Hi, we want a small tracked robot kit that carries a Raspberry Pi, for schools and clubs teaching 12-year-olds and up. Pupils build it with ordinary hand tools (we can pre-assemble the fiddly bits), then program it to drive, look around and avoid things. They should also be able to program an Arduino-type controller on it, with spare connections for servos and analogue sensors. We expect to sell 500 a year.

It must carry the Model A+ (65 x 56 mm, holes on 58 x 49 mm) and an HC-SR04 rangefinder (45 x 20 mm, holes on 41 x 16.5 mm, where the 41 can be half a millimetre out). The rangefinder must look 80° to either side, and from 15° down to 80° up. Leave holes for a small camera there too, on 22 x 14 mm. Power is 4.8 V from rechargeable AA cells: an hour's driving, recharged in place over a weekend from a 9 to 12 V adapter. I want 0.2 m/s on the flat, a 15° ramp, turning on the spot, and clearance over a 7 mm pencil. With the head facing forward it goes in a tray 220 x 160 mm and 140 mm deep. Keep it under 500 g. It's used indoors and dry, but somebody will press on the chassis with 30 N. The chassis should also suit our planned wheeled versions, with wheels up to 50 mm at the middle of each side, or a ball caster.

We have a workshop with a drill press, small mill, lathe and printers. Around us are firms for presswork, casting, sheet metal, plastic and rubber moulding, machining and electronics, plus the usual catalogues.

## Design

## What the tracks have to push

I size the drive at the 500 g limit, a weight of 4.9 N. A 15° ramp needs 4.9 × sin 15° = 1.3 N, or 0.63 N a track.

Turning on the spot is harder. With no road wheels, the weight rests near the four sprockets, 42.5 mm ahead of and behind the middle. At a friction coefficient of 1, the scrubbing moment is at most 4.9 × 42.5 = 208 N·mm. Tracks 130 mm apart must each pull 208 / 130 = 1.6 N. At the band's 18 mm radius that is 29 mN·m per motor.

The 30 N hand on a deck corner puts about 30 N on one sprocket. That load sizes the axle mounts.

## Fitting everything in the tray

| Choice | Taken | Alternative, and why it loses |
|---|---|---|
| Layout | two decks, battery and motors between them | one deck with battery, computer, controller and pan servo in line: 62 + 56 + 30 + 12, plus 34 of sensor in front and 31 of battery lead behind, is 225 mm before any gaps |
| Motor ratio | 150:1, 45 mN·m rated | 50:1 is rated at about 15 mN·m, half of what turning on the spot needs; 298:1 gives about 0.16 m/s |
| Track tension | band moulded 3% short | sliding idlers: more parts, and an adjustment for pupils to get wrong |
| Deck | 1.6 mm glass-epoxy, 37 g before holes | 1.5 mm aluminium: 50 g, and conductive under solder joints |
| Head brackets | folded sheet | moulded: two more tools for 500 of each a year |

The decks are 128 x 106 mm and stand 33 mm apart. The cells' tops are 21.6 mm above the lower deck, which leaves 11.4 mm for wires and screw ends. Two nylon pillars support the upper deck near its middle. Both decks have side notches 58 mm long and 7.7 mm deep for the wheeled versions.

## Thirty lugs, twelve teeth

A 34 mm sprocket under a 2 mm band has its pitch line at 36 mm diameter. Twelve teeth give a pitch of π × 36 / 12 = 9.42 mm. With axles 85 mm apart the loop is 170 + π × 36 = 283 mm, or 30 pitches.

The 3% stretch gives about 2.2 N of tension. A 1.6 N pull adds 0.8 N to one run and takes 0.8 N from the other, so the slack run keeps 1.4 N. Above a pull of 4.4 N it goes loose. One track can grip the floor with only about 2.5 N, so this needs a jammed track or a hand pressing down.

Each drive sprocket presses straight onto a gearmotor's 3 mm D-shaft. The idlers run on steel shoulder bolts, a 4.2 mm bore on a 4.0 mm shoulder. Each bolt is held in an aluminium angle that two pins keep square.

## A head that clears its own upright

Two 9 g servos carry the rangefinder. Pan stands at the middle of the front edge. Tilt sits in a folded upright, and its horn carries a second bracket that reaches across the front of the servo. The sensor's plate is 18 mm ahead of the tilt axis. At 20° down its lower edge clears the upright by 0.8 mm.

| Axis | Needed | Available |
|---|---|---|
| Each track | 29 mN·m turning, 11 on the ramp | 45 rated, 190 stalled |
| Tilt | 0.019 kg × 9.81 × 40 mm = 7.5 mN·m at most | 60 rated |
| Pan | the head's inertia; on the ramp also 0.034 kg × 9.81 × sin 15° × 40 mm = 3.5 mN·m at most | 60 rated |

The structure takes these loads too. The motor shaft is weakest where its flat begins, 9 mm from the track's middle: 30 × 9 / 2.0 mm³ = 135 MPa. The angle's foot reaches 120 MPa at its pin holes. Yield is about 340 MPa for the shaft's C45 steel and 170 MPa for the angle's 6063-T6, so both hold.

## How each piece is made at 500 kits

| Piece | Material | Process | What that asks of the shape |
|---|---|---|---|
| Two decks | FR4 | drilled and routed | flat, 1.2 mm inside corners |
| Corner, computer and servo posts | brass C360 | turned from hexagon bar | tapped at both ends |
| Track | silicone | moulded | shallow lugs, so it peels off its core |
| Drive and idler sprockets | ABS | moulded | 1° draft; drive bore parallel, idler bore reamed |
| Motor clamp | ABS | moulded | drafted walls, open nut pockets |
| Idler bolt | steel 11SMnPb30 | turned, broached, zinc plated | one shoulder, hexagon socket |
| Idler angle | aluminium 6063-T6 | sawn from angle stock, milled | stock 15 x 15 x 1.5 mm |
| Upright and sensor brackets | aluminium 5052-H32 | laser cut, folded, anodised | one bend each, 1.5 mm inside radius |
| Controller, driver and power boards | FR4 | etched, reflowed | 1.6 mm thick |

Motors, servos, computer, rangefinder, regulator, cells and holder, connectors, nylon parts and most fasteners are bought.

## Four stalled drives on four AA cells

Motors at 1.3 A and servos at 0.7 A draw 4.0 A with everything stalled. The computer brings that to about 4.4 A. A 4.5 A resettable fuse therefore sits on the holder, with a 3 A fuse for the motor driver and a 1.5 A fuse for the controller. All three are within a tenth of their full-stall load and hold less when warm, so their ratings must be worked out again for a warm robot. The toggle only switches a transistor's gate, so it can be small.

Wires rise through slots in the upper deck. Battery, motor, controller, link and sensor leads each have their own kind of keyed plug. Three clips guide the sensor lead, with a loop at each joint.

## Building and opening it

1. We press the sprockets onto loose motors with the gearbox backed, so the clamps never see that force.
2. Motors, clamps, angles, idlers, pillars and corner posts go on the lower deck.
3. The upper deck is fitted out, wired and tested on the bench, then screwed down. The motor plugs are reached from the open front.
4. The head follows, then the battery from the rear, and last the tracks, stretched on from the side.

With the power plug pulled, four screws under the deck free the battery holder to slide out rearwards.

## Check against the brief

Heights are with the track stretched onto the tooth tips, 1.3 mm higher than with the relaxed band.

| Target | Verdict |
|---|---|
| Tray 220 x 160 x 140 mm | met: 184 x 145 x 121 mm, battery lead included, head forward and level |
| Under 500 g | about 400 g estimated; to be weighed |
| 0.2 m/s | met by calculation: 17.5 rad/s × 18 mm = 0.31 m/s, lightly loaded |
| 15° ramp, turning on the spot | met on torque; grip to be tested |
| 7 mm pencil | met: 9.5 mm under the lowest screw end |
| Head angles | met: 90° each side, 20° down, 90° up; lead loops to be tested |
| One hour | to be tested: 2 Ah lasts an hour if the average draw stays under 2 A |
| Weekend charge | to be tested: about 30 h at 0.1 A with losses, longer if the 6.2 V clamp slows the end of the charge |
| 30 N on the chassis | met for upper deck, shaft and angle: the deck's weakest strip, between two slots, sees 30 × 62 / 4 / 4.35 mm³ = 107 MPa, and FR4 bears 345; the lower deck's bending at the axle mounts has to be worked out; clamp, gearbox, sprockets and idler bolt to be tested |
| Computer, rangefinder, camera | met: matching holes, with slots for the rangefinder's spread; the camera takes the rangefinder's place |
| Spare connections | met: six servo and six analogue places; programming the controller through its USB socket is to be tested |
| Hand tools | met, with sprockets and spring pins pressed in and all soldering done by us |
| Wheeled versions | 58 mm notches, motor and caster holes are there; at the middle, today's motor socket would run 4 mm into the battery holder, so one of them must move; the fit of motors and wheels is to be tested |

Weak spots still open:

- A fall is not covered. A 100 mm drop may put 65 N on a sprocket, and the idler angle would then reach 65 × 15 / 3.75 = 260 MPa and bend. Stock 2 mm thick would bring that to 146 MPa; the buyer has yet to say what fall counts.
- Both head joints hang on the servo shafts alone; what a knock does to them has to be worked out.
- Without encoders the robot won't hold a straight line by itself; I must ask whether lessons need it.
- Nothing cuts off a flat battery; the controller can only read its voltage. The power board needs a cut-off.
- The toggle is the only stop; whether a class needs another is a question for the buyer.

design.py (build123d, millimetres) builds the pieces and their assembly, and ends with product, the parts list, where each made piece names the folder of its shop programs. Its other words: bodies: what moves as one, the first standing still; joins: how the copies of a body hold; joints: a tree, each at 0 in the pose drawn; holds_by: the pair that keeps a setting, or hand, or load; couples: gears, screws, belts and cables; rolls: how it runs on the floor; cables: drawn only; order: each copy with the way it comes from, and how far; show: about six seconds of the product at work; along: threaded on before the wire is fixed; yearly: how many are made in a year; spec: the ratings, loads, sizes and flows of such a product; drives: what moves each axis; tools: tool points with their payload. Part 1 of 3:

FILE: design.py
"""Tracked build: x forward, y to the left, z up."""
import math

from build123d import *


# Running gear
WHEELBASE, DRIVE_X, TRACK_Y = 85, 41.7, 65
IDLER_X = DRIVE_X - WHEELBASE
TRACK_W, TRACK_T, TRACK_LUGS, RIBS_A_LUG = 14.6, 2, 30, 8
RIB_GAP, RIB_H = 0.55, 0.3
LUG_BASE, LUG_TIP, LUG_H, LUG_R, GUIDE_GAP = 4.2, 2.6, 2, 1, 3
LEAD_IN, LEAD_IN_H = 0.6, 1.2  # chamfers by which the guide flange finds its way between the lugs
SPROCKET_D, SPROCKET_W, SPROCKET_TEETH = 34, 12, 12
TRACK_STRETCH = 0.03  # the track is moulded so much too short, which gives it 2.2 N of tension
TRACK_D = round(SPROCKET_D - (2 * WHEELBASE / math.pi + SPROCKET_D) * TRACK_STRETCH / (1 + TRACK_STRETCH), 1)  # drawn as moulded, sunk into the sprockets
AXLE_Z = TRACK_D / 2 + TRACK_T
DRUM_D, DISH_D, DISH_FLOOR_D, WEB_T, GUIDE_T = 27, 22.6, 22, 1.8, 2.2
TOOTH_ROOT, TOOTH_TIP, TOOTH_SPAN = 3.6, 2.2, 9.6
HALF_TOOTH = 180 / SPROCKET_TEETH
GATE_SINK, GATE_FLAT = 0.5, 5  # a flat on the guide flange keeps the gate's mark off the track
HUB_D, HUB_IN, DRIVE_HUB_OUT, IDLER_HUB_OUT = 7.4, 9.7, 4.5, 3.5
SHAFT_D, SHAFT_FLAT, SHAFT_L, SHAFT_ROUND = 3, 2.5, 10, 2  # N20 gearmotor's D-shaft
BORE_PLAY, CRUSH, CRUSH_RIB_D = 0.02, 0.1, 0.8  # three ribs in the drive sprocket's bore are crushed by the shaft
IDLER_BORE, IDLER_PLAY = 4.2, 0.2
BOLT_SHOULDER_D, BOLT_SHOULDER_L, BOLT_THREAD, BOLT_THREAD_L = IDLER_BORE - IDLER_PLAY, 13.7, 3, 5.5
BOLT_HEAD_D, BOLT_HEAD_H, BOLT_CHAMFER, BOLT_KEY, BOLT_KEY_PLAY = 6, 3, 0.35, 3, 0.04
BOLT_RUN_OUT, BOLT_KEY_DEPTH, BOLT_PILOT_DEPTH = 1.2, 1.7, 2
DRAFT = 1

# Gearmotor and its clamp
MOTOR_Y, MOTOR_W, MOTOR_H, GEARBOX_L, MOTOR_L = 54, 12, 10, 9, 24
MOTOR_PLATE, MOTOR_MID_PLATE, MOTOR_BOSS, MOTOR_BOARD = 0.8, 5.6, 1.2, 0.8
SHAFT_TIP = MOTOR_Y + SHAFT_L - TRACK_Y  # along the drive sprocket's axis
CLAMP_SQUEEZE, CLAMP_PAD_W = 0.1, 4  # a pad under the roof lies on the gearbox; 20 N spring the roof so far that the ears seat on the deck
CLAMP_WALL, CLAMP_RIB, CLAMP_PITCH, CLAMP_SCREW_BACK, NUT_POCKET = 1.3, 1, 18.5, 15.5, 4.15
SADDLE_FROM, SADDLE_TO, EAR_TO, EAR_W, EAR_T, NUT_BOX_L, NUT_BOX_H = 1, 12.5, 20, 6.4, 2, 8.4, 5
EAR_FROM, GUSSET_T, GUSSET_BACK = 3, 1.1, 4  # gussets tie the nut boxes to the saddle

# Idler angle: 15 x 15 x 1.5 stock
ANGLE_LEG, ANGLE_T, ANGLE_W, ANGLE_Y, ANGLE_R = 15, 1.5, 14, 54.5, 2
ANGLE_SCREWS_Y = (42.5, 47.8)
ANGLE_PIN_D, ANGLE_PIN_L, ANGLE_PIN_PITCH, ANGLE_PIN_Y = 2, 4, 9.6, 50  # two ISO 8752 spring pins hold the axle square to the deck

# Decks: copper-free glass-epoxy
DECK_L, DECK_W, DECK_T, CORNER_X, CORNER_Y = 128, 106, 1.6, 10, 13
DECK_COLOUR = "#a9ab36"
NOTCH_L, NOTCH_DEPTH = 58, 7.7
NOTCH_R = 1.2  # left by the router
LOWER_TOP = AXLE_Z - MOTOR_H / 2
LOWER_Z = LOWER_TOP - DECK_T
CORNER_POST_L, CORNER_POST_AF, POST_X, POST_Y = 33, 4.7, 57, 40
UPPER_Z = LOWER_TOP + CORNER_POST_L
UPPER_TOP = UPPER_Z + DECK_T
SLOT_W = 4.5
SLOTS = {"rear": (-46.7, 60), "computer": (-22, 60), "power": (7.3, 40), "controller": (22, 40)}  # x, length
CLEAR = {2: 2.2, 2.5: 2.8, 3: 3.2}
THREAD_PITCH = {2: 0.4, 2.5: 0.45, 3: 0.5}
PAN_HEAD = {2: (4, 1.6), 2.5: (5, 2.1), 3: (5.6, 2.4)}
NUT = {2: (4, 1.6), 3: (5.5, 2.4)}
POST_THREAD = {2: 5.5, 2.5: 6, 3: 6}  # tapped depth
PILLAR_AT = (14.4, 30.8)  # the middle of the upper deck rests on two pillars
UPPER_SPARE_HOLES = [(-54.3, 32.7), (-34.5, 25.5), (-15, 25.5), (-10, 17.7), PILLAR_AT, (34.2, 25.5)]  # on both sides
UPPER_ODD_HOLE = (2.5, -25.5)
LAYOUT_MOUNTS = [(-0.5, 40.3), (DRIVE_X, 48.3), (IDLER_X, 48.3)]  # clamp places of the wheeled layouts
LOWER_SPARE_HOLES = [(-51.8, 40.5)]  # on both sides
CASTER_X, CASTER_PITCH = 57, 13.5  # ball caster holes of the two-wheel layouts
SWITCH_AT, SWITCH_HOLE, SWITCH_LEAN, SWITCH_PIN = (25, -38.2), 5.2, 13, 2.54
JACK_AT, JACK_HOLE, JACK_TAB = (41.8, -37.8), 8.2, 2.5
SPACER_L = 6
BATTERY_D, SUPPLY_D, LEAD_D, SIGNAL_D = 1.5, 1.3, 1.1, 0.8  # thin-walled wires of 20, 22, 24 and 28 AWG

# Keyed connectors, one kind for each job: ways, pitch, the socket's height and length
POWER_CONNECTOR = (2, 3, 6, 16)  # Micro-Fit 3.0, on the battery holder's rear wall
MOTOR_CONNECTOR = (2, 2, 4.8, 7.6)  # JST PH, on each motor's end board, facing the open front
CONTROLLER_CONNECTOR = (5, 2, 4.5, 6)  # JST PH, upright under the controller: its supply and the link
LINK_CONNECTOR = (3, 1, 2.9, 4.3)  # JST SH, upright under the motor driver
SENSOR_CONNECTOR = (4, 1.25, 4.2, 4.5)  # JST GH, under the controller's front edge
CONNECTOR_WALL, PLUG_OUT = 0.7, 0.4  # a plug stands out by that share of its socket's length
LATCH_AT, LATCH_L, LATCH_W, LATCH_H = 0.7, 0.25, 1.5, 0.3  # a ramped bump; place and length are shares of the socket's length
BATTERY_SOCKET_Y = 17

# Battery: four AA cells across the robot, in a holder that slides out to the rear once four screws under the deck are undone
HOLDER_X, HOLDER_L, HOLDER_W, HOLDER_H, HOLDER_WALL = -25, 62, 58, 15, 1.3
HOLDER_POST_L, HOLDER_POST_AF, HOLDER_SCREW_L = 6, 4, 4
HOLDER_Z = LOWER_TOP + HOLDER_POST_L
CELL_D, CELL_L, CELL_BAY, CELL_PITCH, HOLDER_SCREW_Y = 14.3, 50.3, 14.6, 14.9, 18  # bays for IEC R6
CELL_Z = HOLDER_Z + HOLDER_WALL + CELL_D / 2
CELL_XS = [HOLDER_X + (k - 1.5) * CELL_PITCH for k in range(4)]
STUD_H, RIVET_D, RIVET_HEAD, LINK_T = 0.6, 1.6, 0.3, 0.2
RIVET_Y = HOLDER_W / 2 + LINK_T + RIVET_HEAD
FUSE_L, FUSE_W, FUSE_T, FUSE_TAB = 12, 4, 1, 3.4  # a resettable strap on the holder's plus rivet, bedded on its wall
SPRING_L = HOLDER_W - 2 * HOLDER_WALL - STUD_H - CELL_L

# Computer: Raspberry Pi Model A+
PI_X, PI_L, PI_W, PI_T, PI_HOLES = -34.5, 56, 65, 1.4, (49, 58)
PI_POST_L, PI_POST_AF = 23, 4.5
PI_Z = UPPER_TOP + PI_POST_L
PI_TOP = PI_Z + PI_T
PITCH, PIN, HEADER_H, PIN_H, SOCKET_H, PIN_HOLE = 2.54, 0.64, 2.5, 8.5, 8.5, 1
GPIO_X = PI_X + PI_HOLES[0] / 2

# Motor driver, about the middle of the computer's header
BOARD_T = 1.6
DRIVER_Z = PI_TOP + HEADER_H + SOCKET_H
DRIVER_X, DRIVER_Y, DRIVER_ROWS = (-14.2, 3), (-18.2, 26), 17
SOCKET_Y = (20 - DRIVER_ROWS) * PITCH / 2
BLUE_AT, BLUE_WAYS, BLUE_PITCH, BLUE_HOLE, BLUE_DEPTH, BLUE_MOUTH_Z = (-10.2, 10.5), 6, 5, 1.3, 7.6, 3
REGULATOR_AT = (-3.9, 21.6)
LINK_SOCKET_AT = (-6.9, -7.2)
BREAKOUT_AT = (-7.4, -12.6)

# Controller
CONTROLLER_X, CONTROLLER_L, CONTROLLER_W, CONTROLLER_HOLES = 29.5, 30, 60, (20, 50.8)
NYLON_POST_L, NYLON_POST_AF, NYLON_SCREW_L = 14, 5.5, 8
CONTROLLER_Z = UPPER_TOP + NYLON_POST_L
CONTROLLER_TOP = CONTROLLER_Z + BOARD_T
SERVO_HEADER_AT, SERVO_HEADER_ROWS, SERVO_ROWS, PLUG_H = (-10.1, -0.2), 8, (4, 5), 14
JUMPERS_AT, ANALOG_HEADER_AT, ANALOG_HEADER_ROWS = (0.5, -7.9), (10.5, 3.9), 6
MINI_USB_AT, MINI_USB_DEPTH = (2, 31.5), 9.2  # the middle of its mouth
CONTROLLER_SOCKET_AT, CONTROLLER_SOCKET_HOLE, SENSOR_SOCKET_AT = (-7.2, 15.7), 0.75, (12.1, 16.3)

# Power board with the green terminal strip, about the middle of its screws
POWER_X, POWER_SPAN, POWER_W, POWER_SCREW_Y = -10, (-7.5, 14.2), 33, 12.6
POWER_Z = UPPER_TOP + SPACER_L
POWER_TOP = POWER_Z + BOARD_T
GREEN_X, GREEN_WAYS, GREEN_DEPTH, GREEN_HOLE, GREEN_MOUTH_Z = 10.4, 10, 6.4, 1.2, 2.6

# Micro servo, about its shaft at the underside of the lugs
SERVO_L, SERVO_W, SERVO_END, SERVO_BELOW, SERVO_ABOVE, SERVO_BOSS = 23, 12, 5.9, 17.5, 5.2, 8
LUG_SPAN, LUG_T, LUG_PITCH = 32.4, 2, 28
SERVO_MID = SERVO_L / 2 - SERVO_END
LUG_HOLES = (SERVO_MID - LUG_PITCH / 2, SERVO_MID + LUG_PITCH / 2)
SPLINE_D, SPLINE_TEETH, SPLINE_TOP = 4.8, 20, 11.8
HORN_D, HORN_T, HORN_TOP, HORN_HUB_H, HORN_SCREW_R = 20.5, 1.5, 13, 4.2, 7.5

# Head
PAN_X, PAN_POSE, TILT_POSE = 57, -37, 7
SERVO_POST_L, SERVO_POST_AF = 19, 4
PAN_LUG_Z = UPPER_TOP + SERVO_POST_L
CLIP_REACH, CLIP_W, CLIP_T, CLIP_BORE = 7, 4.4, 0.8, 2.1  # three screwed clips hold the rangefinder's lead to arm, upright and frame
CLIP_EYE = CLIP_T + CLIP_BORE / 2
SHEET, BEND_R, BRACKET_W = 1.5, 1.5, 24
UPRIGHT_Y, UPRIGHT_H, TILT_H = 11.5, 40.5, 27.5
WINDOW = (SERVO_W + 0.5, SERVO_L + 0.5)
HORN_CLEAR_D, HORN_SLOT_R, HORN_SLOT_L = 7, 7.6, 4.4
ARM_Y = UPRIGHT_Y + SHEET + HORN_TOP
PLATE_X, PLATE_L, PLATE_R = 18, 50.5, 2.5
SENSOR_Y, SENSOR_HOLES, CAMERA_HOLES = -ARM_Y, (41, 16.5), (22, 14)  # HC-SR04
SENSOR_SLOT_L = 3.4  # the two outer holes are slots, as the module's pitch varies with its supplier
SENSOR_SPACER_L, SENSOR_SCREW_L = 6, 16
SENSOR_L, SENSOR_H, CAN_D, CAN_L, CAN_PITCH = 45, 20, 16, 12.5, 26
SENSOR_PINS_Y, SENSOR_PINS_BACK, SENSOR_PIN_L, SENSOR_PLUG_L, SENSOR_PLUG_RIB = -8.5, 3.6, 7.5, 8, 1.5  # its angled header points down

SIDES = (-1, 1)
LOW = (Align.CENTER, Align.CENTER, Align.MIN)
HIGH = (Align.CENTER, Align.CENTER, Align.MAX)


def grid(centre, dx, dy):
    return [(centre[0] + i * dx / 2, centre[1] + j * dy / 2) for i in SIDES for j in SIDES]


def both_sides(points):
    return [(x, side * y) for x, y in points for side in SIDES]


CORNER_POSTS = grid((0, 0), 2 * POST_X, 2 * POST_Y)
PI_POSTS = grid((PI_X, 0), *PI_HOLES)
NYLON_POSTS = grid((CONTROLLER_X, 0), *CONTROLLER_HOLES)
SERVO_POSTS = [(PAN_X, y) for y in LUG_HOLES]
POWER_SCREWS = both_sides([(POWER_X, POWER_SCREW_Y)])
HOLDER_SCREWS = grid((HOLDER_X, 0), 2 * CELL_PITCH, 2 * HOLDER_SCREW_Y)
CLAMP_SCREWS = grid((DRIVE_X, 0), CLAMP_PITCH, 2 * (MOTOR_Y - CLAMP_SCREW_BACK))
ANGLE_SCREWS = both_sides([(IDLER_X, y) for y in ANGLE_SCREWS_Y])
ANGLE_PINS = grid((IDLER_X, 0), ANGLE_PIN_PITCH, 2 * ANGLE_PIN_Y)
PILLARS = both_sides([PILLAR_AT])
LAYOUT_HOLES = both_sides([(x + side * CLAMP_PITCH / 2, y) for x, y in LAYOUT_MOUNTS for side in SIDES]) + grid((0, 0), 2 * CASTER_X, CASTER_PITCH)
LOWER_HOLES = {ANGLE_PIN_D: ANGLE_PINS, CLEAR[2]: CLAMP_SCREWS + ANGLE_SCREWS + HOLDER_SCREWS + LAYOUT_HOLES, CLEAR[2.5]: both_sides(LOWER_SPARE_HOLES), CLEAR[3]: CORNER_POSTS + PILLARS}
UPPER_HOLES = {CLEAR[2]: SERVO_POSTS, CLEAR[2.5]: PI_POSTS + both_sides(UPPER_SPARE_HOLES) + [UPPER_ODD_HOLE], CLEAR[3]: CORNER_POSTS + NYLON_POSTS + POWER_SCREWS,
               SWITCH_HOLE: [SWITCH_AT], JACK_HOLE: [JACK_AT]}


# ---------------------------------------------------------------- chassis

def deck_outline():
    with BuildSketch() as outline:
        x, y = DECK_L / 2, DECK_W / 2
        Polygon((x, CORNER_Y - y), (x, y - CORNER_Y), (x - CORNER_X, y), (CORNER_X - x, y),
                (-x, y - CORNER_Y), (-x, CORNER_Y - y), (CORNER_X - x, -y), (x - CORNER_X, -y), align=None)
        with Locations((0, y), (0, -y)):  # room for the large wheels of other layouts
            RectangleRounded(NOTCH_L, 2 * NOTCH_DEPTH, NOTCH_R, mode=Mode.SUBTRACT)
    return outline.sketch


def make_deck(holes, slots=()):
    outline = deck_outline()
    with BuildPart() as deck:
        extrude(outline, DECK_T)
        for d, places in holes.items():
            with Locations(*places):
                Hole(d / 2)
        for x, length in slots:
            with BuildSketch():
                with Locations((x, 0)):
                    SlotOverall(length, SLOT_W, rotation=90)
            extrude(amount=DECK_T, mode=Mode.SUBTRACT)
    return deck.part


def make_lower_deck():
    return make_deck(LOWER_HOLES)


def make_upper_deck():
    return make_deck(UPPER_HOLES, SLOTS.values())


def post_drill_depth(thread):
    return POST_THREAD[thread] + 3 * THREAD_PITCH[thread]


def make_post(flats, length, thread):
    """A hexagon standoff, tapped at both ends."""
    core, depth = (thread - THREAD_PITCH[thread]) / 2, post_drill_depth(thread)
    with BuildPart() as post:
        with BuildSketch():
            RegularPolygon(flats / 2, 6, major_radius=False)
        extrude(amount=length)
        for end in (Plane.XZ, Plane((0, 0, length), x_dir=(1, 0, 0), z_dir=(0, 1, 0))):
            with BuildSketch(end):
                Polygon((0, 0), (thread / 2, 0), (thread / 2, POST_THREAD[thread]), (core, POST_THREAD[thread]),
                        (core, depth), (0, depth + core * math.tan(math.radians(31))), align=None)
            revolve(axis=Axis.Z, mode=Mode.SUBTRACT)
    return post.part


def make_corner_post():
    return make_post(CORNER_POST_AF, CORNER_POST_L, 3)


def make_computer_post():
    return make_post(PI_POST_AF, PI_POST_L, 2.5)


def make_servo_post():
    return make_post(SERVO_POST_AF, SERVO_POST_L, 2)


# ---------------------------------------------------------------- running gear

def track_stations(count):
    """Even steps along the middle of the band, set on its inner face with +x pointing outward; the sprockets lie on the x axis."""
    r, bend = TRACK_D / 2, math.pi * (TRACK_D + TRACK_T) / 4
    half = []
    for k in range(count // 2):
        along = (k + 0.5) * (2 * bend + WHEELBASE) / (count // 2)
        straight = min(max(along - bend, 0), WHEELBASE)
        half.append(Pos(WHEELBASE / 2 - straight, 0) * Rot(0, 0, 90 * (along - straight) / bend) * Pos(r, 0))
    return half + [Rot(0, 0, 180) * place for place in half]


def track_lug():
    """One drive lug, from the guide groove outward."""
    root, groove = LUG_BASE / 2 + (LUG_BASE - LUG_TIP) / 4 / LUG_H, GUIDE_GAP / 2
    with BuildPart() as lug:
        with BuildSketch(Plane.XY.offset(groove)) as flank:
            Polygon((0.5, -root), (0.5, root), (-LUG_H, LUG_TIP / 2), (-LUG_H, -LUG_TIP / 2), align=None)
            fillet(flank.vertices().group_by(Axis.X)[0], LUG_R)
        extrude(amount=TRACK_W / 2 - groove)
        with BuildSketch(Plane.XZ):
            Polygon((LEAD_IN_H - LUG_H, groove), (-LUG_H, groove + LEAD_IN), (-LUG_H, groove), align=None)
        extrude(amount=LUG_BASE, both=True, mode=Mode.SUBTRACT)
    return lug.part


def make_track():
    lug = track_lug()
    groove = [(TRACK_T, -RIB_GAP / 2), (TRACK_T - RIB_H, 0), (TRACK_T, RIB_GAP / 2)]  # between two cross ribs
    tread = [(place * Pos(*corner)).position for place in track_stations(TRACK_LUGS * RIBS_A_LUG) for corner in groove]
    with BuildPart() as track:
        with BuildSketch():
            Polygon(*tread, align=None)
            SlotCenterToCenter(WHEELBASE, TRACK_D, mode=Mode.SUBTRACT)
        extrude(amount=TRACK_W / 2, both=True)
        with Locations(*track_stations(TRACK_LUGS)):  # two rows of drive lugs
            add([lug, Rot(180, 0, 0) * lug])
    return track.part


def sprocket_tooth():
    """One tooth, from the middle of the guide flange outward, with its draft."""
    with BuildPart() as tooth:
        for z in (0, TOOTH_SPAN / 2):
            less = z * math.tan(math.radians(DRAFT))
            root, tip = DRUM_D / 2 - 1, SPROCKET_D / 2 - less
            with BuildSketch(Plane.XY.offset(z)) as flank:
                Polygon((root, less - TOOTH_ROOT / 2), (tip - 0.02, less - TOOTH_TIP / 2), (tip - 0.02, TOOTH_TIP / 2 - less), (root, TOOTH_ROOT / 2 - less), align=None)
                fillet(flank.vertices().group_by(Axis.X)[-1], 0.8 - less)
        loft(ruled=True)
    return tooth.part


def sprocket_blank(hub_out):
    """Dished web, rim, guide flange and two rows of teeth; +z is the outer side."""
    lean, half = math.tan(math.radians(DRAFT)), SPROCKET_W / 2
    tip, drum, hub, tooth = SPROCKET_D / 2, DRUM_D / 2, HUB_D / 2, sprocket_tooth()
    with BuildPart() as blank:
        with BuildSketch(Plane.XZ) as section:
            rim = [(hub, WEB_T / 2), (DISH_FLOOR_D / 2, WEB_T / 2), (DISH_D / 2, half), (drum - half * lean, half), (drum, GUIDE_T / 2),
                   (tip - LEAD_IN_H, GUIDE_T / 2), (tip, GUIDE_T / 2 - LEAD_IN)]
            Polygon((0, -HUB_IN), (hub - HUB_IN * lean, -HUB_IN), *[(r, -z) for r, z in rim], *rim[::-1], (hub - hub_out * lean, hub_out), (0, hub_out), align=None)
            fillet([v for v in section.vertices() if abs(v.X - DISH_FLOOR_D / 2) < 0.01], 1)
            fillet([v for v in section.vertices() if min(abs(v.X - hub), abs(v.X - drum)) < 0.01], 0.5)
            fillet([v for v in section.vertices() if abs(abs(v.Y) - half) < 0.01], 0.4)
        revolve(axis=Axis.Z)
        with Locations((tip, 0)):
            Box(2 * GATE_SINK, GATE_FLAT, GUIDE_T, mode=Mode.SUBTRACT)
        with PolarLocations(0, SPROCKET_TEETH, start_angle=HALF_TOOTH):
            add([tooth, Rot(180, 0, 0) * tooth])
    return blank.part


def d_section(d, flat):
    with BuildSketch() as section:
        Circle(d / 2)
        with Locations((0, flat - d / 2)):
            Rectangle(d, d, align=(Align.CENTER, Align.MIN), mode=Mode.SUBTRACT)
    return section.sketch


def make_drive_sprocket():
    blank, bore = sprocket_blank(DRIVE_HUB_OUT), d_section(SHAFT_D + BORE_PLAY, SHAFT_FLAT + BORE_PLAY)
    stop = SHAFT_TIP - SHAFT_L + SHAFT_ROUND  # where the shaft's flat ends
    with BuildPart() as sprocket:
        add(blank)
        extrude(Pos(0, 0, SHAFT_TIP) * bore, -HUB_IN, mode=Mode.SUBTRACT)  # no draft, so that the whole flat bears
        extrude(Pos(0, 0, SHAFT_TIP) * bore, HUB_IN, taper=-DRAFT / 2, mode=Mode.SUBTRACT)
        with Locations((0, 0, -HUB_IN)):
            Cone(SHAFT_D / 2 + 0.4, SHAFT_D / 2 + 0.15, HUB_IN + stop, align=LOW, mode=Mode.SUBTRACT)
        with BuildSketch(Plane.XY.offset(SHAFT_TIP)):
            with PolarLocations((SHAFT_D + CRUSH_RIB_D) / 2 - CRUSH, 3, start_angle=270):
                Circle(CRUSH_RIB_D / 2)
        extrude(amount=stop + 1 - SHAFT_TIP)
    return sprocket.part


def make_idler_sprocket():
    blank = sprocket_blank(IDLER_HUB_OUT)
    with BuildPart() as sprocket:
        add(blank)
        Hole(IDLER_BORE / 2)
    return sprocket.part


def make_idler_bolt():
    """Shoulder on z = 0, M3 thread below it, 3 mm hexagon drive."""
    r, thread, head, top, c = BOLT_SHOULDER_D / 2, BOLT_THREAD / 2, BOLT_HEAD_D / 2, BOLT_SHOULDER_L + BOLT_HEAD_H, BOLT_CHAMFER
    with BuildPart() as bolt:
        with BuildSketch(Plane.XZ):
            Polygon((0, -BOLT_THREAD_L), (thread - c, -BOLT_THREAD_L), (thread, c - BOLT_THREAD_L), (thread, 0),
                    (r, 0), (r, BOLT_SHOULDER_L), (head, BOLT_SHOULDER_L), (head, top - c), (head - c, top),
                    (BOLT_KEY / 2, top), (BOLT_KEY / 2, top - BOLT_PILOT_DEPTH), (0, top - BOLT_PILOT_DEPTH - BOLT_KEY / 2 * math.tan(math.radians(31))), align=None)
        revolve(axis=Axis.Z)
        with BuildSketch(Plane.XY.offset(top)):
            RegularPolygon((BOLT_KEY + BOLT_KEY_PLAY) / 2, 6, major_radius=False)
        extrude(amount=-BOLT_KEY_DEPTH, mode=Mode.SUBTRACT)
    return bolt.part


def make_idler_angle():
    """The heel on the x axis, the foot toward +y."""
    with BuildPart() as angle:
        with BuildSketch(Plane.YZ):
            Rectangle(ANGLE_LEG, ANGLE_T, align=Align.MIN)
            Rectangle(ANGLE_T, ANGLE_LEG, align=Align.MIN)
        extrude(amount=ANGLE_W / 2, both=True)
        fillet(angle.edges().filter_by(Axis.Z).group_by(Axis.Y)[-1] + angle.edges().filter_by(Axis.Y).group_by(Axis.Z)[-1], ANGLE_R)
        with Locations(*[(0, ANGLE_Y - y) for y in ANGLE_SCREWS_Y]):
            Hole(CLEAR[2] / 2)
        with Locations(*[(side * ANGLE_PIN_PITCH / 2, ANGLE_Y - ANGLE_PIN_Y) for side in SIDES]):
            Hole(ANGLE_PIN_D / 2)
        with Locations(Plane.XZ * Pos(0, AXLE_Z - LOWER_TOP)):
            Hole(CLEAR[3] / 2)
    return angle.part


def clamp_tunnel():
    """The motor's room, less the pad that presses on it and the two ribs that take the gearbox's middle plate between them."""
    half = MOTOR_W / 2 + 0.05
    with BuildPart() as tunnel:
        with BuildSketch(Plane.XZ.offset(-SADDLE_TO - 0.5)):
            Trapezoid(2 * half + 0.2, MOTOR_H, 90 - math.degrees(math.atan(0.1 / MOTOR_H)), align=(Align.CENTER, Align.MIN))
        extrude(amount=SADDLE_TO + 0.5)
        with Locations((0, 0, MOTOR_H)):
            Box(CLAMP_PAD_W, 2 * GEARBOX_L, CLAMP_SQUEEZE, align=HIGH, mode=Mode.SUBTRACT)
        with Locations((0, MOTOR_MID_PLATE - MOTOR_PLATE / 2, MOTOR_H)):
            with GridLocations(0, MOTOR_PLATE + CLAMP_RIB + 0.3, 1, 2):
                Box(MOTOR_W / 2, CLAMP_RIB, 0.7, align=HIGH, mode=Mode.SUBTRACT)
    return tunnel.part


def clamp_gusset(x, *outline):
    """A wall with draft on both faces; its outline is seen from the side."""
    with BuildPart() as gusset:
        with BuildSketch(Plane.XZ.offset(-EAR_TO)):
            with Locations((x, 0)):
                Trapezoid(GUSSET_T, MOTOR_H, 90 - DRAFT / 2, align=(Align.CENTER, Align.MIN))
        extrude(amount=EAR_TO)
        with BuildSketch(Plane.YZ):
            Polygon(*outline, align=None)
        extrude(amount=CLAMP_PITCH, both=True, mode=Mode.INTERSECT)
    return gusset.part


def clamp_hull():
    """The clamp's outside: z = 0 on the deck, y = 0 at the gearbox's face, +y toward the motor."""
    half, height, shut = MOTOR_W / 2 + CLAMP_WALL, MOTOR_H + CLAMP_WALL, 3
    ears = [(side * CLAMP_PITCH / 2, EAR_TO) for side in SIDES]
    box, wall = EAR_TO - NUT_BOX_L, (EAR_W + NUT_POCKET) / 4  # a nut box's front, and the middle of its side walls
    outer = [(EAR_FROM + 1, 0), (box + 1, 0), (box + 1, NUT_BOX_H), (box, NUT_BOX_H), (EAR_FROM + 1, EAR_T)]  # runs on beside the saddle
    inner = [(box, NUT_BOX_H - 1), (SADDLE_TO + GUSSET_BACK, NUT_BOX_H - 1), (SADDLE_TO + GUSSET_BACK, NUT_BOX_H), (box, NUT_BOX_H + GUSSET_BACK)]  # rises to it
    gussets = [clamp_gusset(side * (CLAMP_PITCH / 2 + out * wall), *outline) for side in SIDES for out, outline in zip(SIDES, (inner, outer))]
    with BuildPart() as hull:
        with BuildSketch(Plane.XZ.offset(-SADDLE_TO)) as saddle:
            Trapezoid(2 * half + 0.4, height, 90 - DRAFT, align=(Align.CENTER, Align.MIN))
            fillet(saddle.vertices().group_by(Axis.Y)[-1], CLAMP_WALL)
        extrude(amount=SADDLE_TO - SADDLE_FROM)
        with BuildSketch(Plane.YZ):
            with Locations(((SADDLE_FROM + SADDLE_TO) / 2, 0)):
                Trapezoid(SADDLE_TO - SADDLE_FROM, height + 1, 90 - shut, align=(Align.CENTER, Align.MIN))
        extrude(amount=MOTOR_W, both=True, mode=Mode.INTERSECT)
        with BuildSketch():
            with Locations(*ears):
                RectangleRounded(EAR_W, EAR_TO - EAR_FROM, 0.8, align=(Align.CENTER, Align.MAX))
        extrude(amount=EAR_T)
        with BuildSketch(Plane.XY.offset(EAR_T)):
            with Locations(*ears):
                RectangleRounded(EAR_W, NUT_BOX_L, 0.8, align=(Align.CENTER, Align.MAX))
        extrude(amount=NUT_BOX_H - EAR_T, taper=DRAFT / 2)
        add(gussets)
        with Locations(*[(side * CLAMP_PITCH / 2, CLAMP_SCREW_BACK) for side in SIDES]):
            Hole(CLEAR[2] / 2)
        with BuildSketch(Plane.XY.offset(EAR_T)):  # pockets that keep the M2 nuts from turning
            with Locations(*[(side * CLAMP_PITCH / 2, CLAMP_SCREW_BACK) for side in SIDES]):
                RegularPolygon(NUT_POCKET / 2, 6, major_radius=False, rotation=90)
        extrude(amount=NUT[2][1], mode=Mode.SUBTRACT)
        with BuildSketch(Plane.XY.offset(EAR_T + NUT[2][1])):
            with Locations(*[(side * CLAMP_PITCH / 2, EAR_TO - NUT_BOX_L / 2) for side in SIDES]):
                RectangleRounded(NUT_POCKET, NUT_BOX_L - 2.2, 0.4)
        extrude(amount=NUT_BOX_H, taper=-DRAFT / 2, mode=Mode.SUBTRACT)
        with Locations(*[(x, y, NUT_BOX_H) for x, y in ears]):  # a notch for the tweezers
            Box(2, 4, 2.4, mode=Mode.SUBTRACT)
    return hull.part


def make_motor_clamp():
    hull, tunnel = clamp_hull(), clamp_tunnel()
    with BuildPart() as clamp:
        add(hull)
        add(tunnel, mode=Mode.SUBTRACT)
    return clamp.part


# ---------------------------------------------------------------- head

def horn_seat():
    """The centre screw's way, and slots for the horn's screws."""
    with BuildSketch() as seat:
        Circle(HORN_CLEAR_D / 2)
        with PolarLocations(HORN_SLOT_R, 3, start_angle=180, angular_range=270):
            SlotOverall(HORN_SLOT_L, CLEAR[2])
    return seat.sketch


def bend_section():
    """A right-angle bend whose inner faces would meet at the origin; the flanges run toward -x and +y."""
    with BuildSketch() as section:
        with Locations((-BEND_R, BEND_R)):
            Circle(BEND_R + SHEET)
            Circle(BEND_R, mode=Mode.SUBTRACT)
            Rectangle(BEND_R + SHEET, BEND_R + SHEET, align=(Align.MIN, Align.MAX), mode=Mode.INTERSECT)
    return section.sketch


def round_flange(length):
    """A flange with a half-round end about the origin, running toward +y."""
    with BuildSketch() as flange:
        Circle(BRACKET_W / 2)
        Rectangle(BRACKET_W + 2, BRACKET_W, align=(Align.CENTER, Align.MIN), mode=Mode.SUBTRACT)
        Rectangle(BRACKET_W, length, align=(Align.CENTER, Align.MIN))
    return flange.sketch


def upright_foot():
    return round_flange(UPRIGHT_Y - BEND_R) - horn_seat()


def upright_wall():
    """The wall that takes the tilt servo; y is the height above the foot's underside."""
    crown = UPRIGHT_H - BRACKET_W / 2
    flange = Pos(0, crown) * Rot(0, 0, 180) * round_flange(crown - SHEET - BEND_R)
    with BuildSketch() as wall:
        add(flange)
        with Locations((0, TILT_H - SERVO_MID)):
            RectangleRounded(*WINDOW, 0.4, mode=Mode.SUBTRACT)
        with Locations(*[(0, TILT_H - x) for x in LUG_HOLES]):
            Circle(CLEAR[2] / 2, mode=Mode.SUBTRACT)
    return wall.sketch


def make_upright_bracket():
    """The pan axis is z, the foot's underside z = 0."""
    foot, wall, bend = upright_foot(), upright_wall(), bend_section()
    with BuildPart() as bracket:
        extrude(foot, SHEET, dir=(0, 0, 1))
        extrude(Plane.YZ * Pos(UPRIGHT_Y, SHEET) * bend, BRACKET_W / 2, both=True)
        extrude(Plane.XZ.offset(-UPRIGHT_Y) * wall, SHEET, dir=(0, 1, 0))
    return bracket.part


def sensor_arm():
    """The flange on the tilt horn; +x runs to the bend."""
    return Rot(0, 0, -90) * (round_flange(PLATE_X - BEND_R) - horn_seat())


def sensor_plate():
    """The flange in front of the servo; x is the distance from the arm's inner face."""
    with BuildSketch() as plate:
        with Locations((BEND_R, 0)):
            Rectangle(PLATE_L - BEND_R, BRACKET_W, align=(Align.MIN, Align.CENTER))
        fillet(plate.vertices().group_by(Axis.X)[-1], PLATE_R)
        with Locations(*grid((-SENSOR_Y, 0), *CAMERA_HOLES)):
            Circle(CLEAR[2] / 2, mode=Mode.SUBTRACT)
        with Locations(*grid((-SENSOR_Y, 0), *SENSOR_HOLES)[2:]):
            SlotOverall(SENSOR_SLOT_L, CLEAR[2], mode=Mode.SUBTRACT)
    return plate.sketch


def make_sensor_bracket():
    """The tilt axis is y, the arm's inner face y = 0."""
    arm, plate, bend = sensor_arm(), sensor_plate(), bend_section()
    with BuildPart() as bracket:
        extrude(Plane.XZ * arm, SHEET, dir=(0, 1, 0))
        extrude(Pos(PLATE_X, 0) * Rot(0, 0, 90) * bend, BRACKET_W / 2, both=True)
        extrude(Plane((PLATE_X, 0, 0), x_dir=(0, -1, 0), z_dir=(-1, 0, 0)) * plate, SHEET, dir=(1, 0, 0))
        with Locations(*[Plane.YZ.offset(PLATE_X + SHEET) * Pos(*at) for at in grid((SENSOR_Y, 0), *SENSOR_HOLES)[2:]]):
            Hole(CLEAR[2] / 2, SHEET)
    return bracket.part


# ---------------------------------------------------------------- circuit boards (bare)

def pin_grid(centre, columns, rows, pitch=PITCH):
    return [(centre[0] + (i - (columns - 1) / 2) * pitch, centre[1] + (j - (rows - 1) / 2) * pitch) for j in range(rows) for i in range(columns)]


def make_board(xs, ys, holes):
    with BuildPart() as board:
        with BuildSketch():
            with Locations((xs[0], ys[0])):
                RectangleRounded(xs[1] - xs[0], ys[1] - ys[0], 0.5, align=Align.MIN)
            for d, places in holes:
                with Locations(*places):
                    Circle(d / 2, mode=Mode.SUBTRACT)
        extrude(amount=BOARD_T)
    return board.part


def make_controller_board():
    return make_board((-CONTROLLER_L / 2, CONTROLLER_L / 2), (-CONTROLLER_W / 2, CONTROLLER_W / 2),
                      [(CLEAR[3], grid((0, 0), *CONTROLLER_HOLES)), (PIN_HOLE, pin_grid(SERVO_HEADER_AT, 3, SERVO_HEADER_ROWS) + pin_grid(JUMPERS_AT, 4, 2)
                        + pin_grid(ANALOG_HEADER_AT, 3, ANALOG_HEADER_ROWS)), (CONTROLLER_SOCKET_HOLE, pin_grid(CONTROLLER_SOCKET_AT, 1, *CONTROLLER_CONNECTOR[:2]))])


def make_driver_board():
    return make_board(DRIVER_X, DRIVER_Y, [(PIN_HOLE, pin_grid((0, SOCKET_Y), 2, DRIVER_ROWS) + pin_grid(REGULATOR_AT, 1, 3) + pin_grid(BREAKOUT_AT, 4, 2)),
                                           (BLUE_HOLE, pin_grid(BLUE_AT, 1, BLUE_WAYS, BLUE_PITCH))])


def make_power_board():
    return make_board(POWER_SPAN, (-POWER_W / 2, POWER_W / 2), [(CLEAR[3], both_sides([(0, POWER_SCREW_Y)])), (GREEN_HOLE, pin_grid((GREEN_X, 0), 1, GREEN_WAYS))])


# ---------------------------------------------------------------- bought: fasteners

def make_screw(d, length, head=None):
    """A pan head screw with a cross recess."""
    across, high = head or PAN_HEAD[d]
    with BuildPart() as screw:
        with BuildSketch(Plane.XZ):
            with BuildLine():
                Polyline((across * 0.28, high), (0, high), (0, -length), (d * 0.38, -length), (d / 2, d * 0.12 - length), (d / 2, 0), (across / 2, 0), (across / 2, high * 0.45))
                RadiusArc((across / 2, high * 0.45), (across * 0.28, high), -across * 0.36)
            make_face()
        revolve(axis=Axis.Z)
        with BuildSketch(Plane.XZ, Plane.YZ):
            Polygon((-across * 0.27, high), (-across * 0.08, high * 0.3), (across * 0.08, high * 0.3), (across * 0.27, high), align=None)
        extrude(amount=d * 0.1, both=True, mode=Mode.SUBTRACT)
    return screw.part


def make_nut(d, size=None):
    flats, high = size or NUT[d]
    with BuildPart() as nut:
        Cylinder(flats * 0.58, high, align=LOW)
        chamfer(nut.edges().filter_by(GeomType.CIRCLE), min(flats * 0.07, high * 0.2))
        with BuildSketch():
            RegularPolygon(flats / 2, 6, major_radius=False)
            Circle(d / 2, mode=Mode.SUBTRACT)
        extrude(amount=high, mode=Mode.INTERSECT)
    return nut.part


def make_ring(outside, bore, length):
    with BuildPart() as ring:
        Cylinder(outside / 2, length, align=LOW)
        Hole(bore / 2)
    return ring.part


def make_standoff(flats, length, thread=3):
    with BuildPart() as post:
        with BuildSketch():
            RegularPolygon(flats / 2, 6, major_radius=False)
            Circle(thread / 2, mode=Mode.SUBTRACT)
        extrude(amount=length)
    return post.part


def make_spring_pin():
    with BuildPart() as pin:
        Cylinder(ANGLE_PIN_D / 2, ANGLE_PIN_L, align=HIGH)
        chamfer(pin.edges().filter_by(GeomType.CIRCLE), 0.2)
        Hole(ANGLE_PIN_D * 0.3)
        Box(ANGLE_PIN_D, 0.2, ANGLE_PIN_L, align=(Align.MIN, Align.CENTER, Align.MAX), mode=Mode.SUBTRACT)
    return pin.part


def make_cable_clip():
    """Its screw is on the z axis; the wires run along y through its eye."""
    with BuildPart() as clip:
        with BuildSketch():
            Circle(CLIP_W / 2)
            Rectangle(CLIP_REACH, CLIP_W, align=(Align.MIN, Align.CENTER))
            Circle(CLEAR[2] / 2, mode=Mode.SUBTRACT)
        extrude(amount=CLIP_T)
        with BuildSketch(Plane.XZ):
            with Locations((CLIP_REACH, CLIP_EYE)):
                Circle(CLIP_EYE)
                Circle(CLIP_BORE / 2, mode=Mode.SUBTRACT)
                Rectangle(CLIP_W, SIGNAL_D * 0.6, align=(Align.MAX, Align.CENTER), mode=Mode.SUBTRACT)
        extrude(amount=CLIP_W / 2, both=True)
    return clip.part


# ---------------------------------------------------------------- bought: gearmotor and servo

def make_gearmotor():
    """The flat-sided can with its end cap and end board; z = 0 at the gearbox's face."""
    with BuildPart() as motor:
        with BuildSketch(Plane.XY.offset(-MOTOR_L)):
            Circle(MOTOR_W / 2)
            Rectangle(MOTOR_W, MOTOR_H, mode=Mode.INTERSECT)
        extrude(amount=MOTOR_L - GEARBOX_L)
        with Locations((0, 0, -MOTOR_L)):
            Cylinder(2.5, MOTOR_BOSS, align=HIGH)
            with GridLocations(MOTOR_W - 4, 0, 2, 1):
                Box(0.3, 1.5, MOTOR_BOSS, align=HIGH)
            with Locations((0, 0, -MOTOR_BOSS)):
                Box(MOTOR_W, MOTOR_H - 2, MOTOR_BOARD, align=HIGH)
    return motor.part


def make_gearbox():
    """Three brass plates on two pillars, with the spur stages between them."""
    with BuildPart() as gearbox:
        with Locations(*[(0, 0, -z) for z in (MOTOR_PLATE, MOTOR_MID_PLATE, GEARBOX_L)]):
            Box(MOTOR_W, MOTOR_H, MOTOR_PLATE, align=LOW)
        with Locations((4.6, 3.6), (-4.6, -3.6)):
            Cylinder(1.1, GEARBOX_L, align=HIGH)
        for x, y, levels in ((-3.3, 1.5, (2.8, 4.2)), (3.3, -1.5, (3.5, 7))):
            with Locations((x, y)):
                Cylinder(0.5, GEARBOX_L, align=HIGH)
                with Locations(*[(0, 0, -z) for z in levels]):
                    Cylinder(2.6, 0.5)
        Cylinder(2, 0.6, align=LOW)
        with Locations((0, 0, -MOTOR_PLATE)):
            Cylinder(SHAFT_D / 2 + 0.02, 2, align=LOW, mode=Mode.SUBTRACT)
    return gearbox.part


def make_motor_shaft():
    with BuildPart() as shaft:
        with Locations((0, 0, SHAFT_L)):
            Cylinder(SHAFT_D / 2, SHAFT_L + 1, align=HIGH)
        chamfer(shaft.edges().group_by(Axis.Z)[-1], 0.3)
        with Locations((0, SHAFT_FLAT - SHAFT_D / 2, SHAFT_ROUND)):
            Box(SHAFT_D, SHAFT_D, SHAFT_L, align=(Align.CENTER, Align.MIN, Align.MIN), mode=Mode.SUBTRACT)
        with Locations((0, 0, -MOTOR_PLATE - 0.05)):  # output gear
            Cylinder(2.9, 1.2, align=HIGH)
    return shaft.part


def make_servo():
    low, top = (Align.MIN, Align.CENTER, Align.MIN), SERVO_BELOW + SERVO_ABOVE
    with BuildPart() as case:
        with Locations((-SERVO_END, 0, -SERVO_BELOW)):
            Box(SERVO_L, SERVO_W, top, align=low)
        chamfer(case.edges().filter_by(Axis.Y).group_by(Axis.Z)[0].sort_by(Axis.X)[0], 1.5, 5)
        with BuildSketch():
            with Locations((SERVO_MID, 0)):
                RectangleRounded(LUG_SPAN, SERVO_W, 1)
            with Locations(*[(x, 0) for x in LUG_HOLES]):
                Circle(CLEAR[2] / 2, mode=Mode.SUBTRACT)
        extrude(amount=LUG_T)
        with BuildSketch(Plane.XY.offset(SERVO_ABOVE)):  # gear tower
            Circle(SERVO_END - 0.1)
            with Locations((SERVO_END, 0)):
                Circle(2.6)
        extrude(amount=SERVO_BOSS - SERVO_ABOVE)
        with Locations((0, 0, SERVO_BOSS)):
            Cylinder(SPLINE_D / 2 + 0.03, 4, align=HIGH, mode=Mode.SUBTRACT)
            with Locations((0, 0, -4)):
                Cylinder(SERVO_END - 1.2, 2.1, align=LOW, mode=Mode.SUBTRACT)
        with BuildSketch(Plane.XY.offset(3 - SERVO_BELOW), Plane.XY.offset(-1.5)):  # seams of the bottom and top covers
            with Locations((SERVO_MID, 0)):
                Rectangle(SERVO_L + 1, SERVO_W + 1)
                Rectangle(SERVO_L - 0.3, SERVO_W - 0.3, mode=Mode.SUBTRACT)
        extrude(amount=0.15, mode=Mode.SUBTRACT)
        with Locations(*[(x, y, 1.8 - SERVO_BELOW) for x, y in CASE_SCREWS]):
            Cylinder(1.5, 2, align=HIGH, mode=Mode.SUBTRACT)
    return case.part


CASE_SCREWS = grid((SERVO_MID, 0), SERVO_L - 2.6, SERVO_W - 2.6)


def make_case_screw():
    """The head of one of the four screws that close a servo."""
    with BuildPart() as screw:
        Cylinder(1.15, 1, align=LOW)
        fillet(screw.edges().sort_by(Axis.Z)[-1], 0.4)
        with Locations((0, 0, 1)):
            Box(1.3, 0.3, 1, mode=Mode.SUBTRACT)
            Box(0.3, 1.3, 1, mode=Mode.SUBTRACT)
    return screw.part


def spline_section():
    with BuildSketch() as section:
        Polygon(*[Vector(SPLINE_D / 2 - 0.25 * (k % 2), 0).rotate(Axis.Z, 180 * k / SPLINE_TEETH) for k in range(2 * SPLINE_TEETH)], align=None)
    return section.sketch


def make_servo_output():
    spline = spline_section()
    with BuildPart() as output:
        with Locations((0, 0, SERVO_BOSS - 3.95)):
            Cylinder(SERVO_END - 1.4, 2, align=LOW)
            Cylinder(SPLINE_D / 2, 4.4, align=LOW)
        extrude(Plane.XY.offset(SERVO_BOSS) * spline, SPLINE_TOP - SERVO_BOSS)
        with Locations((0, 0, SPLINE_TOP)):
            Hole(1, 6)
    return output.part


def make_servo_horn():
    """The round horn that comes with the servo; z = 0 is its outer face."""
    spline = spline_section()
    with BuildPart() as horn:
        Cylinder(HORN_D / 2, HORN_T, align=HIGH)
        Cylinder(3.5, HORN_HUB_H, align=HIGH)
        extrude(Plane.XY.offset(SPLINE_TOP - HORN_TOP) * spline, -HORN_HUB_H, mode=Mode.SUBTRACT)
        Hole(CLEAR[2] / 2)
        with PolarLocations(HORN_SCREW_R, 2):
            Hole(CLEAR[2] / 2)
    return horn.part


# ---------------------------------------------------------------- bought: rangefinder (z = 0 on the board's face, x along it)

def make_blocks(blocks):
    """Small parts as they stand on a board: x, y, length, width, height."""
    with BuildPart() as parts:
        for x, y, length, width, height in blocks:
            with Locations((x, y)):
                Box(length, width, height, align=LOW)
    return parts.part


def make_rangefinder_board():
    with BuildPart() as board:
        Box(SENSOR_L, SENSOR_H, BOARD_T, align=HIGH)
        with Locations(*grid((0, 0), *SENSOR_HOLES)):
            Hole(CLEAR[2] / 2)
    return board.part


def make_transducer():
    with BuildPart() as can:
        Cylinder(CAN_D / 2, CAN_L, align=LOW)
        fillet(can.edges().filter_by(GeomType.CIRCLE), 0.5)
        with Locations((0, 0, 0.7)):  # the rolled rim at its foot
            Torus(CAN_D / 2 - 0.2, 0.5)
        with Locations((0, 0, CAN_L)):
            Hole(CAN_D / 2 - 1.7, 1)
    return can.part


def make_transducer_mesh():
    with BuildPart() as mesh:
        Cylinder(CAN_D / 2 - 1.7, 0.4, align=LOW)
    return mesh.part


def make_crystal():
    with BuildPart() as crystal:
        with BuildSketch():
            SlotOverall(11, 4.4)
        extrude(amount=0.6)
        with BuildSketch():
            SlotOverall(10.2, 3.7)
        extrude(amount=3.6)
        fillet(crystal.edges().group_by(Axis.Z)[-1], 0.4)
    return crystal.part


def make_angled_pins():
    """The four pins of the rangefinder's header; z = 0 on the board's back, and their free ends point to -y."""
    with BuildPart() as pins:
        with Locations(*pin_grid((0, 0), 4, 1)):
            Box(PIN, PIN, SENSOR_PINS_BACK + PIN / 2, align=LOW)
            with Locations((0, 0, SENSOR_PINS_BACK)):
                Box(PIN, SENSOR_PIN_L, PIN, align=(Align.CENTER, Align.MAX, Align.CENTER))
    return pins.part


def make_rangefinder_plug():
    """Put on the wrong way round, its rib would strike the bracket."""
    housing = make_strip(4, 1, SENSOR_PLUG_L)
    with BuildPart() as plug:
        add(housing)
        with Locations((0, -PITCH / 2 - SENSOR_PLUG_RIB)):
            Box(PITCH, SENSOR_PLUG_RIB + 0.1, SENSOR_PLUG_L, align=(Align.CENTER, Align.MIN, Align.MIN))
    return plug.part


SENSOR_CHIPS = [(-15.5, 0, 4, 8.8, 1.6), (0, 3, 8.8, 4, 1.6), (15.5, 0, 4, 8.8, 1.6)]
SENSOR_LEGS = [(x + side * 2.5, (k - 3) * PITCH / 2, 1, 0.4, 0.9) for x in (-15.5, 15.5) for side in SIDES for k in range(7)]


# ---------------------------------------------------------------- bought: computer (z = 0 on the board's top, about its middle)

def make_computer():
    with BuildPart() as board:
        with BuildSketch():
            RectangleRounded(PI_L, PI_W, 3)
            with Locations(*grid((0, 0), *PI_HOLES)):
                Circle(2.75 / 2, mode=Mode.SUBTRACT)
        extrude(amount=-PI_T)
    return board.part


def make_socket_shell(mouth, depth, window):
    """A metal socket whose mouth, of that outline, lies on y = 0 and faces -y; two spring windows in its top."""
    width, height = 2 * max(x for x, z in mouth), max(z for x, z in mouth)
    with BuildPart() as shell:
        with BuildSketch(Plane.XZ):
            Polygon(*mouth, *[(-x, z) for x, z in mouth[::-1]], align=None)
        extrude(amount=-depth)
        with BuildSketch(Plane.XZ) as room:
            Polygon(*mouth, *[(-x, z) for x, z in mouth[::-1]], align=None)
            offset(amount=-0.35, kind=Kind.INTERSECTION)
            with Locations((0, height * 0.6)):  # tongue
                Rectangle(width * 0.72, height * 0.22, mode=Mode.SUBTRACT)
        extrude(amount=-depth * 0.72, mode=Mode.SUBTRACT)
        with BuildSketch(Plane.XY.offset(height)):
            with Locations((-width / 4, depth * 0.36), (width / 4, depth * 0.36)):
                Rectangle(*window)
                with Locations((0, window[1] / 2)):
                    Rectangle(window[0] * 0.5, window[1] * 0.8, align=(Align.CENTER, Align.MAX), mode=Mode.SUBTRACT)
        extrude(amount=-0.35, mode=Mode.SUBTRACT)
    return shell.part


def make_usb_socket():
    """Type A, with flared lips at the top and both sides of its mouth."""
    half, height, lip = 6.6, 7, 0.8
    shell = make_socket_shell([(half, 0), (half, height)], 13.8, (2.6, 5.5))
    with BuildPart() as socket:
        add(shell)
        for turn, reach, width in ((0, height / 2, 2 * half - 2), (90, half, height - 2), (-90, half, height - 2)):
            with BuildSketch(Plane(Pos(0, 0, height / 2) * Rot(0, turn, 0) * Plane.YZ.location)):
                Polygon((0, reach), (-lip, reach + lip - 0.2), (-lip - 0.2, reach + lip - 0.5), (0, reach - 0.35), align=None)
            extrude(amount=width / 2, both=True)
    return socket.part


def make_choke():
    with BuildPart() as choke:
        Box(3.6, 3.6, 0.6, align=LOW)
        Cylinder(1.75, 2, align=LOW)
        chamfer(choke.edges().sort_by(Axis.Z)[-1], 0.2)
    return choke.part


def make_ribbon_socket():
    with BuildPart() as socket:
        Box(20.6, 3.6, 4.4, align=LOW)
        with Locations((0, 0.7, 4.4)):
            Box(16.2, 0.5, 3, align=HIGH, mode=Mode.SUBTRACT)
    return socket.part


def make_ribbon_latch():
    with BuildPart() as latch:
        with BuildSketch():
            Rectangle(22.2, 3.4)
            with Locations((0, 0.4)):
                Rectangle(16.2, 2, align=(Align.CENTER, Align.MIN), mode=Mode.SUBTRACT)
        extrude(amount=1.2)
    return latch.part

def make_audio_jack():
    """Its mouth faces -y."""
    with BuildPart() as jack:
        Box(6.8, 12.2, 5.7, align=(Align.CENTER, Align.MIN, Align.MIN))
        with Locations(Plane.XZ * Pos(0, 3)):
            Cylinder(3, 2.6, align=LOW)
            Cylinder(1.8, 20, mode=Mode.SUBTRACT)
    return jack.part


def make_audio_clip():
    with BuildPart() as clip:
        with BuildSketch(Plane.XY.offset(5.7)):
            Polygon((-3.4, 0), (3.4, 0), (3.4, 3), (1.6, 3.6), (1.2, 6.5), (-1.2, 6.5), (-1.6, 3.6), (-3.4, 3), align=None)
        extrude(amount=0.3)
        with Locations((-3.55, 1.5, 6), (3.55, 1.5, 6)):
            Box(0.3, 3, 4, align=HIGH)
    return clip.part


PI_CHOKES, PI_RIBBONS = [(-18.8, 28.3), (-10.1, 22.5)], [(0, 30.4, 180), (-16.2, -11.5, 0)]
RIBBON_LEGS = [(x + k - 7, y - 2.5, 0.35, 1.4, 0.5) for x, y, turn in PI_RIBBONS for k in range(15)]
PI_CHIPS = [(2.7, 4, 12, 12, 1.2), (-11.4, 16.9, 4.2, 3.4, 2.2), (-14.4, 24.4, 2, 4.4, 1),
            (-19.3, 17.4, 1.6, 3, 1.1), (-14, 9.7, 3, 1.5, 1.1), (-14.6, -1, 1.4, 2.6, 0.6), (-14.6, 3.4, 1.4, 2.6, 0.6), (0, -12.1, 2, 1.4, 1), (-11.7, -24.6, 1.4, 2, 1)]
PI_CAPACITORS = [(-9, 10.6, 1.3, 3.2, 1.2), (13.4, -28.8, 1.6, 3.2, 1.5), (15.6, -29.6, 1.2, 2, 1.2), (12.6, -25.6, 1.2, 2, 1), (-19.7, -26.9, 1.2, 2, 1.2), (-16.2, -26.4, 2, 1.3, 1.2),
                 (-14.4, 29.6, 2, 1.2, 1), (-14.6, 20.4, 2, 1.2, 1), (10.2, 1.5, 0.8, 1.6, 0.8), (11.8, 1.5, 0.8, 1.6, 0.8),
                 *[(1.5 + 1.3 * k, -6.5, 0.5, 1, 0.5) for k in range(6)], *[(-13.4 + 1.2 * k, -28.6, 0.5, 1, 0.5) for k in range(5)],
                 *[(-12 + 1.2 * k, -20.5, 0.5, 1, 0.5) for k in range(4)], *[(-12.2, -3 + 1.6 * k, 1, 0.5, 0.5) for k in range(6)], *[(-22 + 1.6 * k, 13.2, 0.5, 1, 0.5) for k in range(5)]]


def make_card_socket():
    with BuildPart() as socket:
        Box(13, 12, 1.5, align=LOW)
        with Locations((0, 1.5, 0.3)):
            Box(11, 12, 0.78, align=LOW, mode=Mode.SUBTRACT)
    return socket.part


# ---------------------------------------------------------------- bought: connectors

def make_strip(columns, rows, height):
    """The insulator of a 2.54 header, socket or plug."""
    with BuildPart() as strip:
        with BuildSketch():
            RectangleRounded(columns * PITCH - 0.04, rows * PITCH - 0.04, 0.3)
            with Locations(*pin_grid((0, 0), columns, rows)):
                Rectangle(PIN - 0.03, PIN - 0.03, mode=Mode.SUBTRACT)
        extrude(amount=height)
    return strip.part


def make_pins(columns, rows, below, above):
    with BuildPart() as pins:
        with Locations(*[(x, y, -below) for x, y in pin_grid((0, 0), columns, rows)]):
            Box(PIN, PIN, below + above, align=LOW)
    return pins.part


def plug_section(ways, pitch, height):
    """A plug seen from its end; two cut corners key it."""
    with BuildSketch(Plane.YZ) as section:
        with Locations((0, height / 2)):
            Rectangle(ways * pitch, height - 2 * CONNECTOR_WALL)
        chamfer(section.vertices().group_by(Axis.Y)[-1], height / 8)
    return section.sketch


def make_keyed_socket(ways, pitch, height, length):
    """It lies on z = 0; its wires or pins are at x = 0, and the plug enters from +x."""
    mouth = plug_section(ways, pitch, height)
    with BuildPart() as socket:
        Box(length, ways * pitch + 2 * CONNECTOR_WALL, height, align=(Align.MIN, Align.CENTER, Align.MIN))
        extrude(Pos(length / 2, 0) * mouth, length, mode=Mode.SUBTRACT)
        with Locations((length * LATCH_AT, 0, height)):  # the latch's window
            Box(length * LATCH_L, LATCH_W + 0.2, height / 2, align=HIGH, mode=Mode.SUBTRACT)
    return socket.part


def make_keyed_plug(ways, pitch, height, length):
    section, bump = plug_section(ways, pitch, height), length * LATCH_L / 2
    with BuildPart() as plug:
        extrude(Pos(length / 2, 0) * section, length * (0.5 + PLUG_OUT))
        with BuildSketch(Plane.XZ * Pos(length * LATCH_AT, height - CONNECTOR_WALL)):
            Polygon((-bump, 0), (bump, 0), (bump - LATCH_H, LATCH_H), align=None)
        extrude(amount=LATCH_W / 2, both=True)
        with Locations((length * (1 + PLUG_OUT), 0, height / 2)):  # finger grip
            Box(1, ways * pitch + 2 * CONNECTOR_WALL, height - 2 * CONNECTOR_WALL, align=(Align.MAX, Align.CENTER, Align.CENTER))
    return plug.part


def make_terminal_block(ways, pitch, depth, height, mouth_z):
    """Screw terminals along y; the wires enter from +x."""
    places = pin_grid((0, 0), 1, ways, pitch)
    with BuildPart() as block:
        with BuildSketch(Plane.XZ):
            Polygon((-depth / 2, 0), (depth / 2, 0), (depth / 2, height * 0.62), (depth * 0.33, height), (-depth * 0.33, height), (-depth / 2, height * 0.72), align=None)
        extrude(amount=ways * pitch / 2 + 0.2, both=True)
        with Locations(*[(x, y, height) for x, y in places]):
            Hole(pitch * 0.33, 2)
            with Locations((0, 0, -2)):  # the screw is captive under a lip
                Cylinder(pitch * 0.37, 1.5, align=LOW, mode=Mode.SUBTRACT)
        with Locations(*[(depth / 2, y, mouth_z) for x, y in places]):
            Box(depth, pitch * 0.66, height * 0.32, mode=Mode.SUBTRACT)
        with Locations(*[(x, y, height) for x, y in pin_grid((0, 0), 1, ways - 1, pitch)]):  # a groove between two ways
            Box(depth / 2, pitch * 0.08, 0.4, align=HIGH, mode=Mode.SUBTRACT)
        with Locations((-depth / 4, ways * pitch / 2)):  # the dovetail that joins one block to the next
            Box(depth * 0.14, 1.4, height * 0.6, align=LOW)
        with Locations(*places):
            Cylinder(0.45, 3.5, align=HIGH)
    return block.part


def make_terminal_screws(ways, pitch):
    with BuildPart() as screws:
        with Locations(*pin_grid((0, 0), 1, ways, pitch)):
            Cylinder(pitch * 0.37, 1.5, align=LOW)
            with Locations((0, 0, 1.5)):
                Box(pitch, pitch * 0.12, 1.2, rotation=(0, 0, 20), mode=Mode.SUBTRACT)
    return screws.part


def make_regulator():
    """A 5 V module standing on three pins; z = 0 on the board that carries it."""
    with BuildPart() as module:
        Box(PITCH - 0.1, 3 * PITCH, 2, align=LOW)
        with Locations(*[(x, y, -3) for x, y in pin_grid((0, 0), 1, 3)]):
            Box(PIN, PIN, 7, align=LOW)
        with Locations((0.8, 0, 2)):
            Box(1, 9, 11.6, align=LOW)
    return module.part


REGULATOR_PARTS = [(0, 1, 3, 3, 1.2), (0.5, -2.2, 2.5, 2.5, 0.9), (-3.2, 0, 1.2, 2, 1.1), (3.2, 0, 1.2, 2, 1.1), *[(1.7 * k, 4.4, 0.9, 1.6, 0.9) for k in range(-2, 3)]]


# ---------------------------------------------------------------- bought: switch, socket, battery (z = 0 on the deck's underside)

def make_switch():
    with BuildPart() as switch:
        Box(8.2, 5.2, 7, align=HIGH)
        Cylinder(2.5, DECK_T + 4, align=LOW)
        with Locations((0, 0, DECK_T + 4)):
            Cone(1.25, 1.9, 2, align=HIGH, mode=Mode.SUBTRACT)
        with Locations((0, 0, DECK_T + 2)):
            Sphere(1.53, mode=Mode.SUBTRACT)
        with Locations(*[(k * SWITCH_PIN, 0, -7) for k in (-1, 0, 1)]):
            Box(0.5, 1.5, 3, align=HIGH)
    return switch.part


def make_switch_lever():
    with BuildPart() as lever:
        Sphere(1.5)
        Cone(0.8, 1.2, 9.5, align=LOW)
        with Locations((0, 0, 9.5)):
            Sphere(1.22)
    return lever.part


def make_jack():
    """A panel socket for a 5.5 x 2.1 barrel plug."""
    with BuildPart() as jack:
        Cylinder(5.2, 9, align=HIGH)
        Cylinder(4, DECK_T + 3.6, align=LOW)
        chamfer(jack.edges().sort_by(Axis.Z)[-1], 0.4)
        with BuildSketch(Plane.XY.offset(DECK_T + 3.6)):
            Circle(2.85)
        extrude(amount=-10, mode=Mode.SUBTRACT)
        with Locations((0, 0, DECK_T + 2.4)):
            Cylinder(1, 9, align=HIGH)
        with Locations((-JACK_TAB, 0, -9), (JACK_TAB, 0, -9)):
            Box(0.4, 2, 3.5, align=HIGH)
    return jack.part
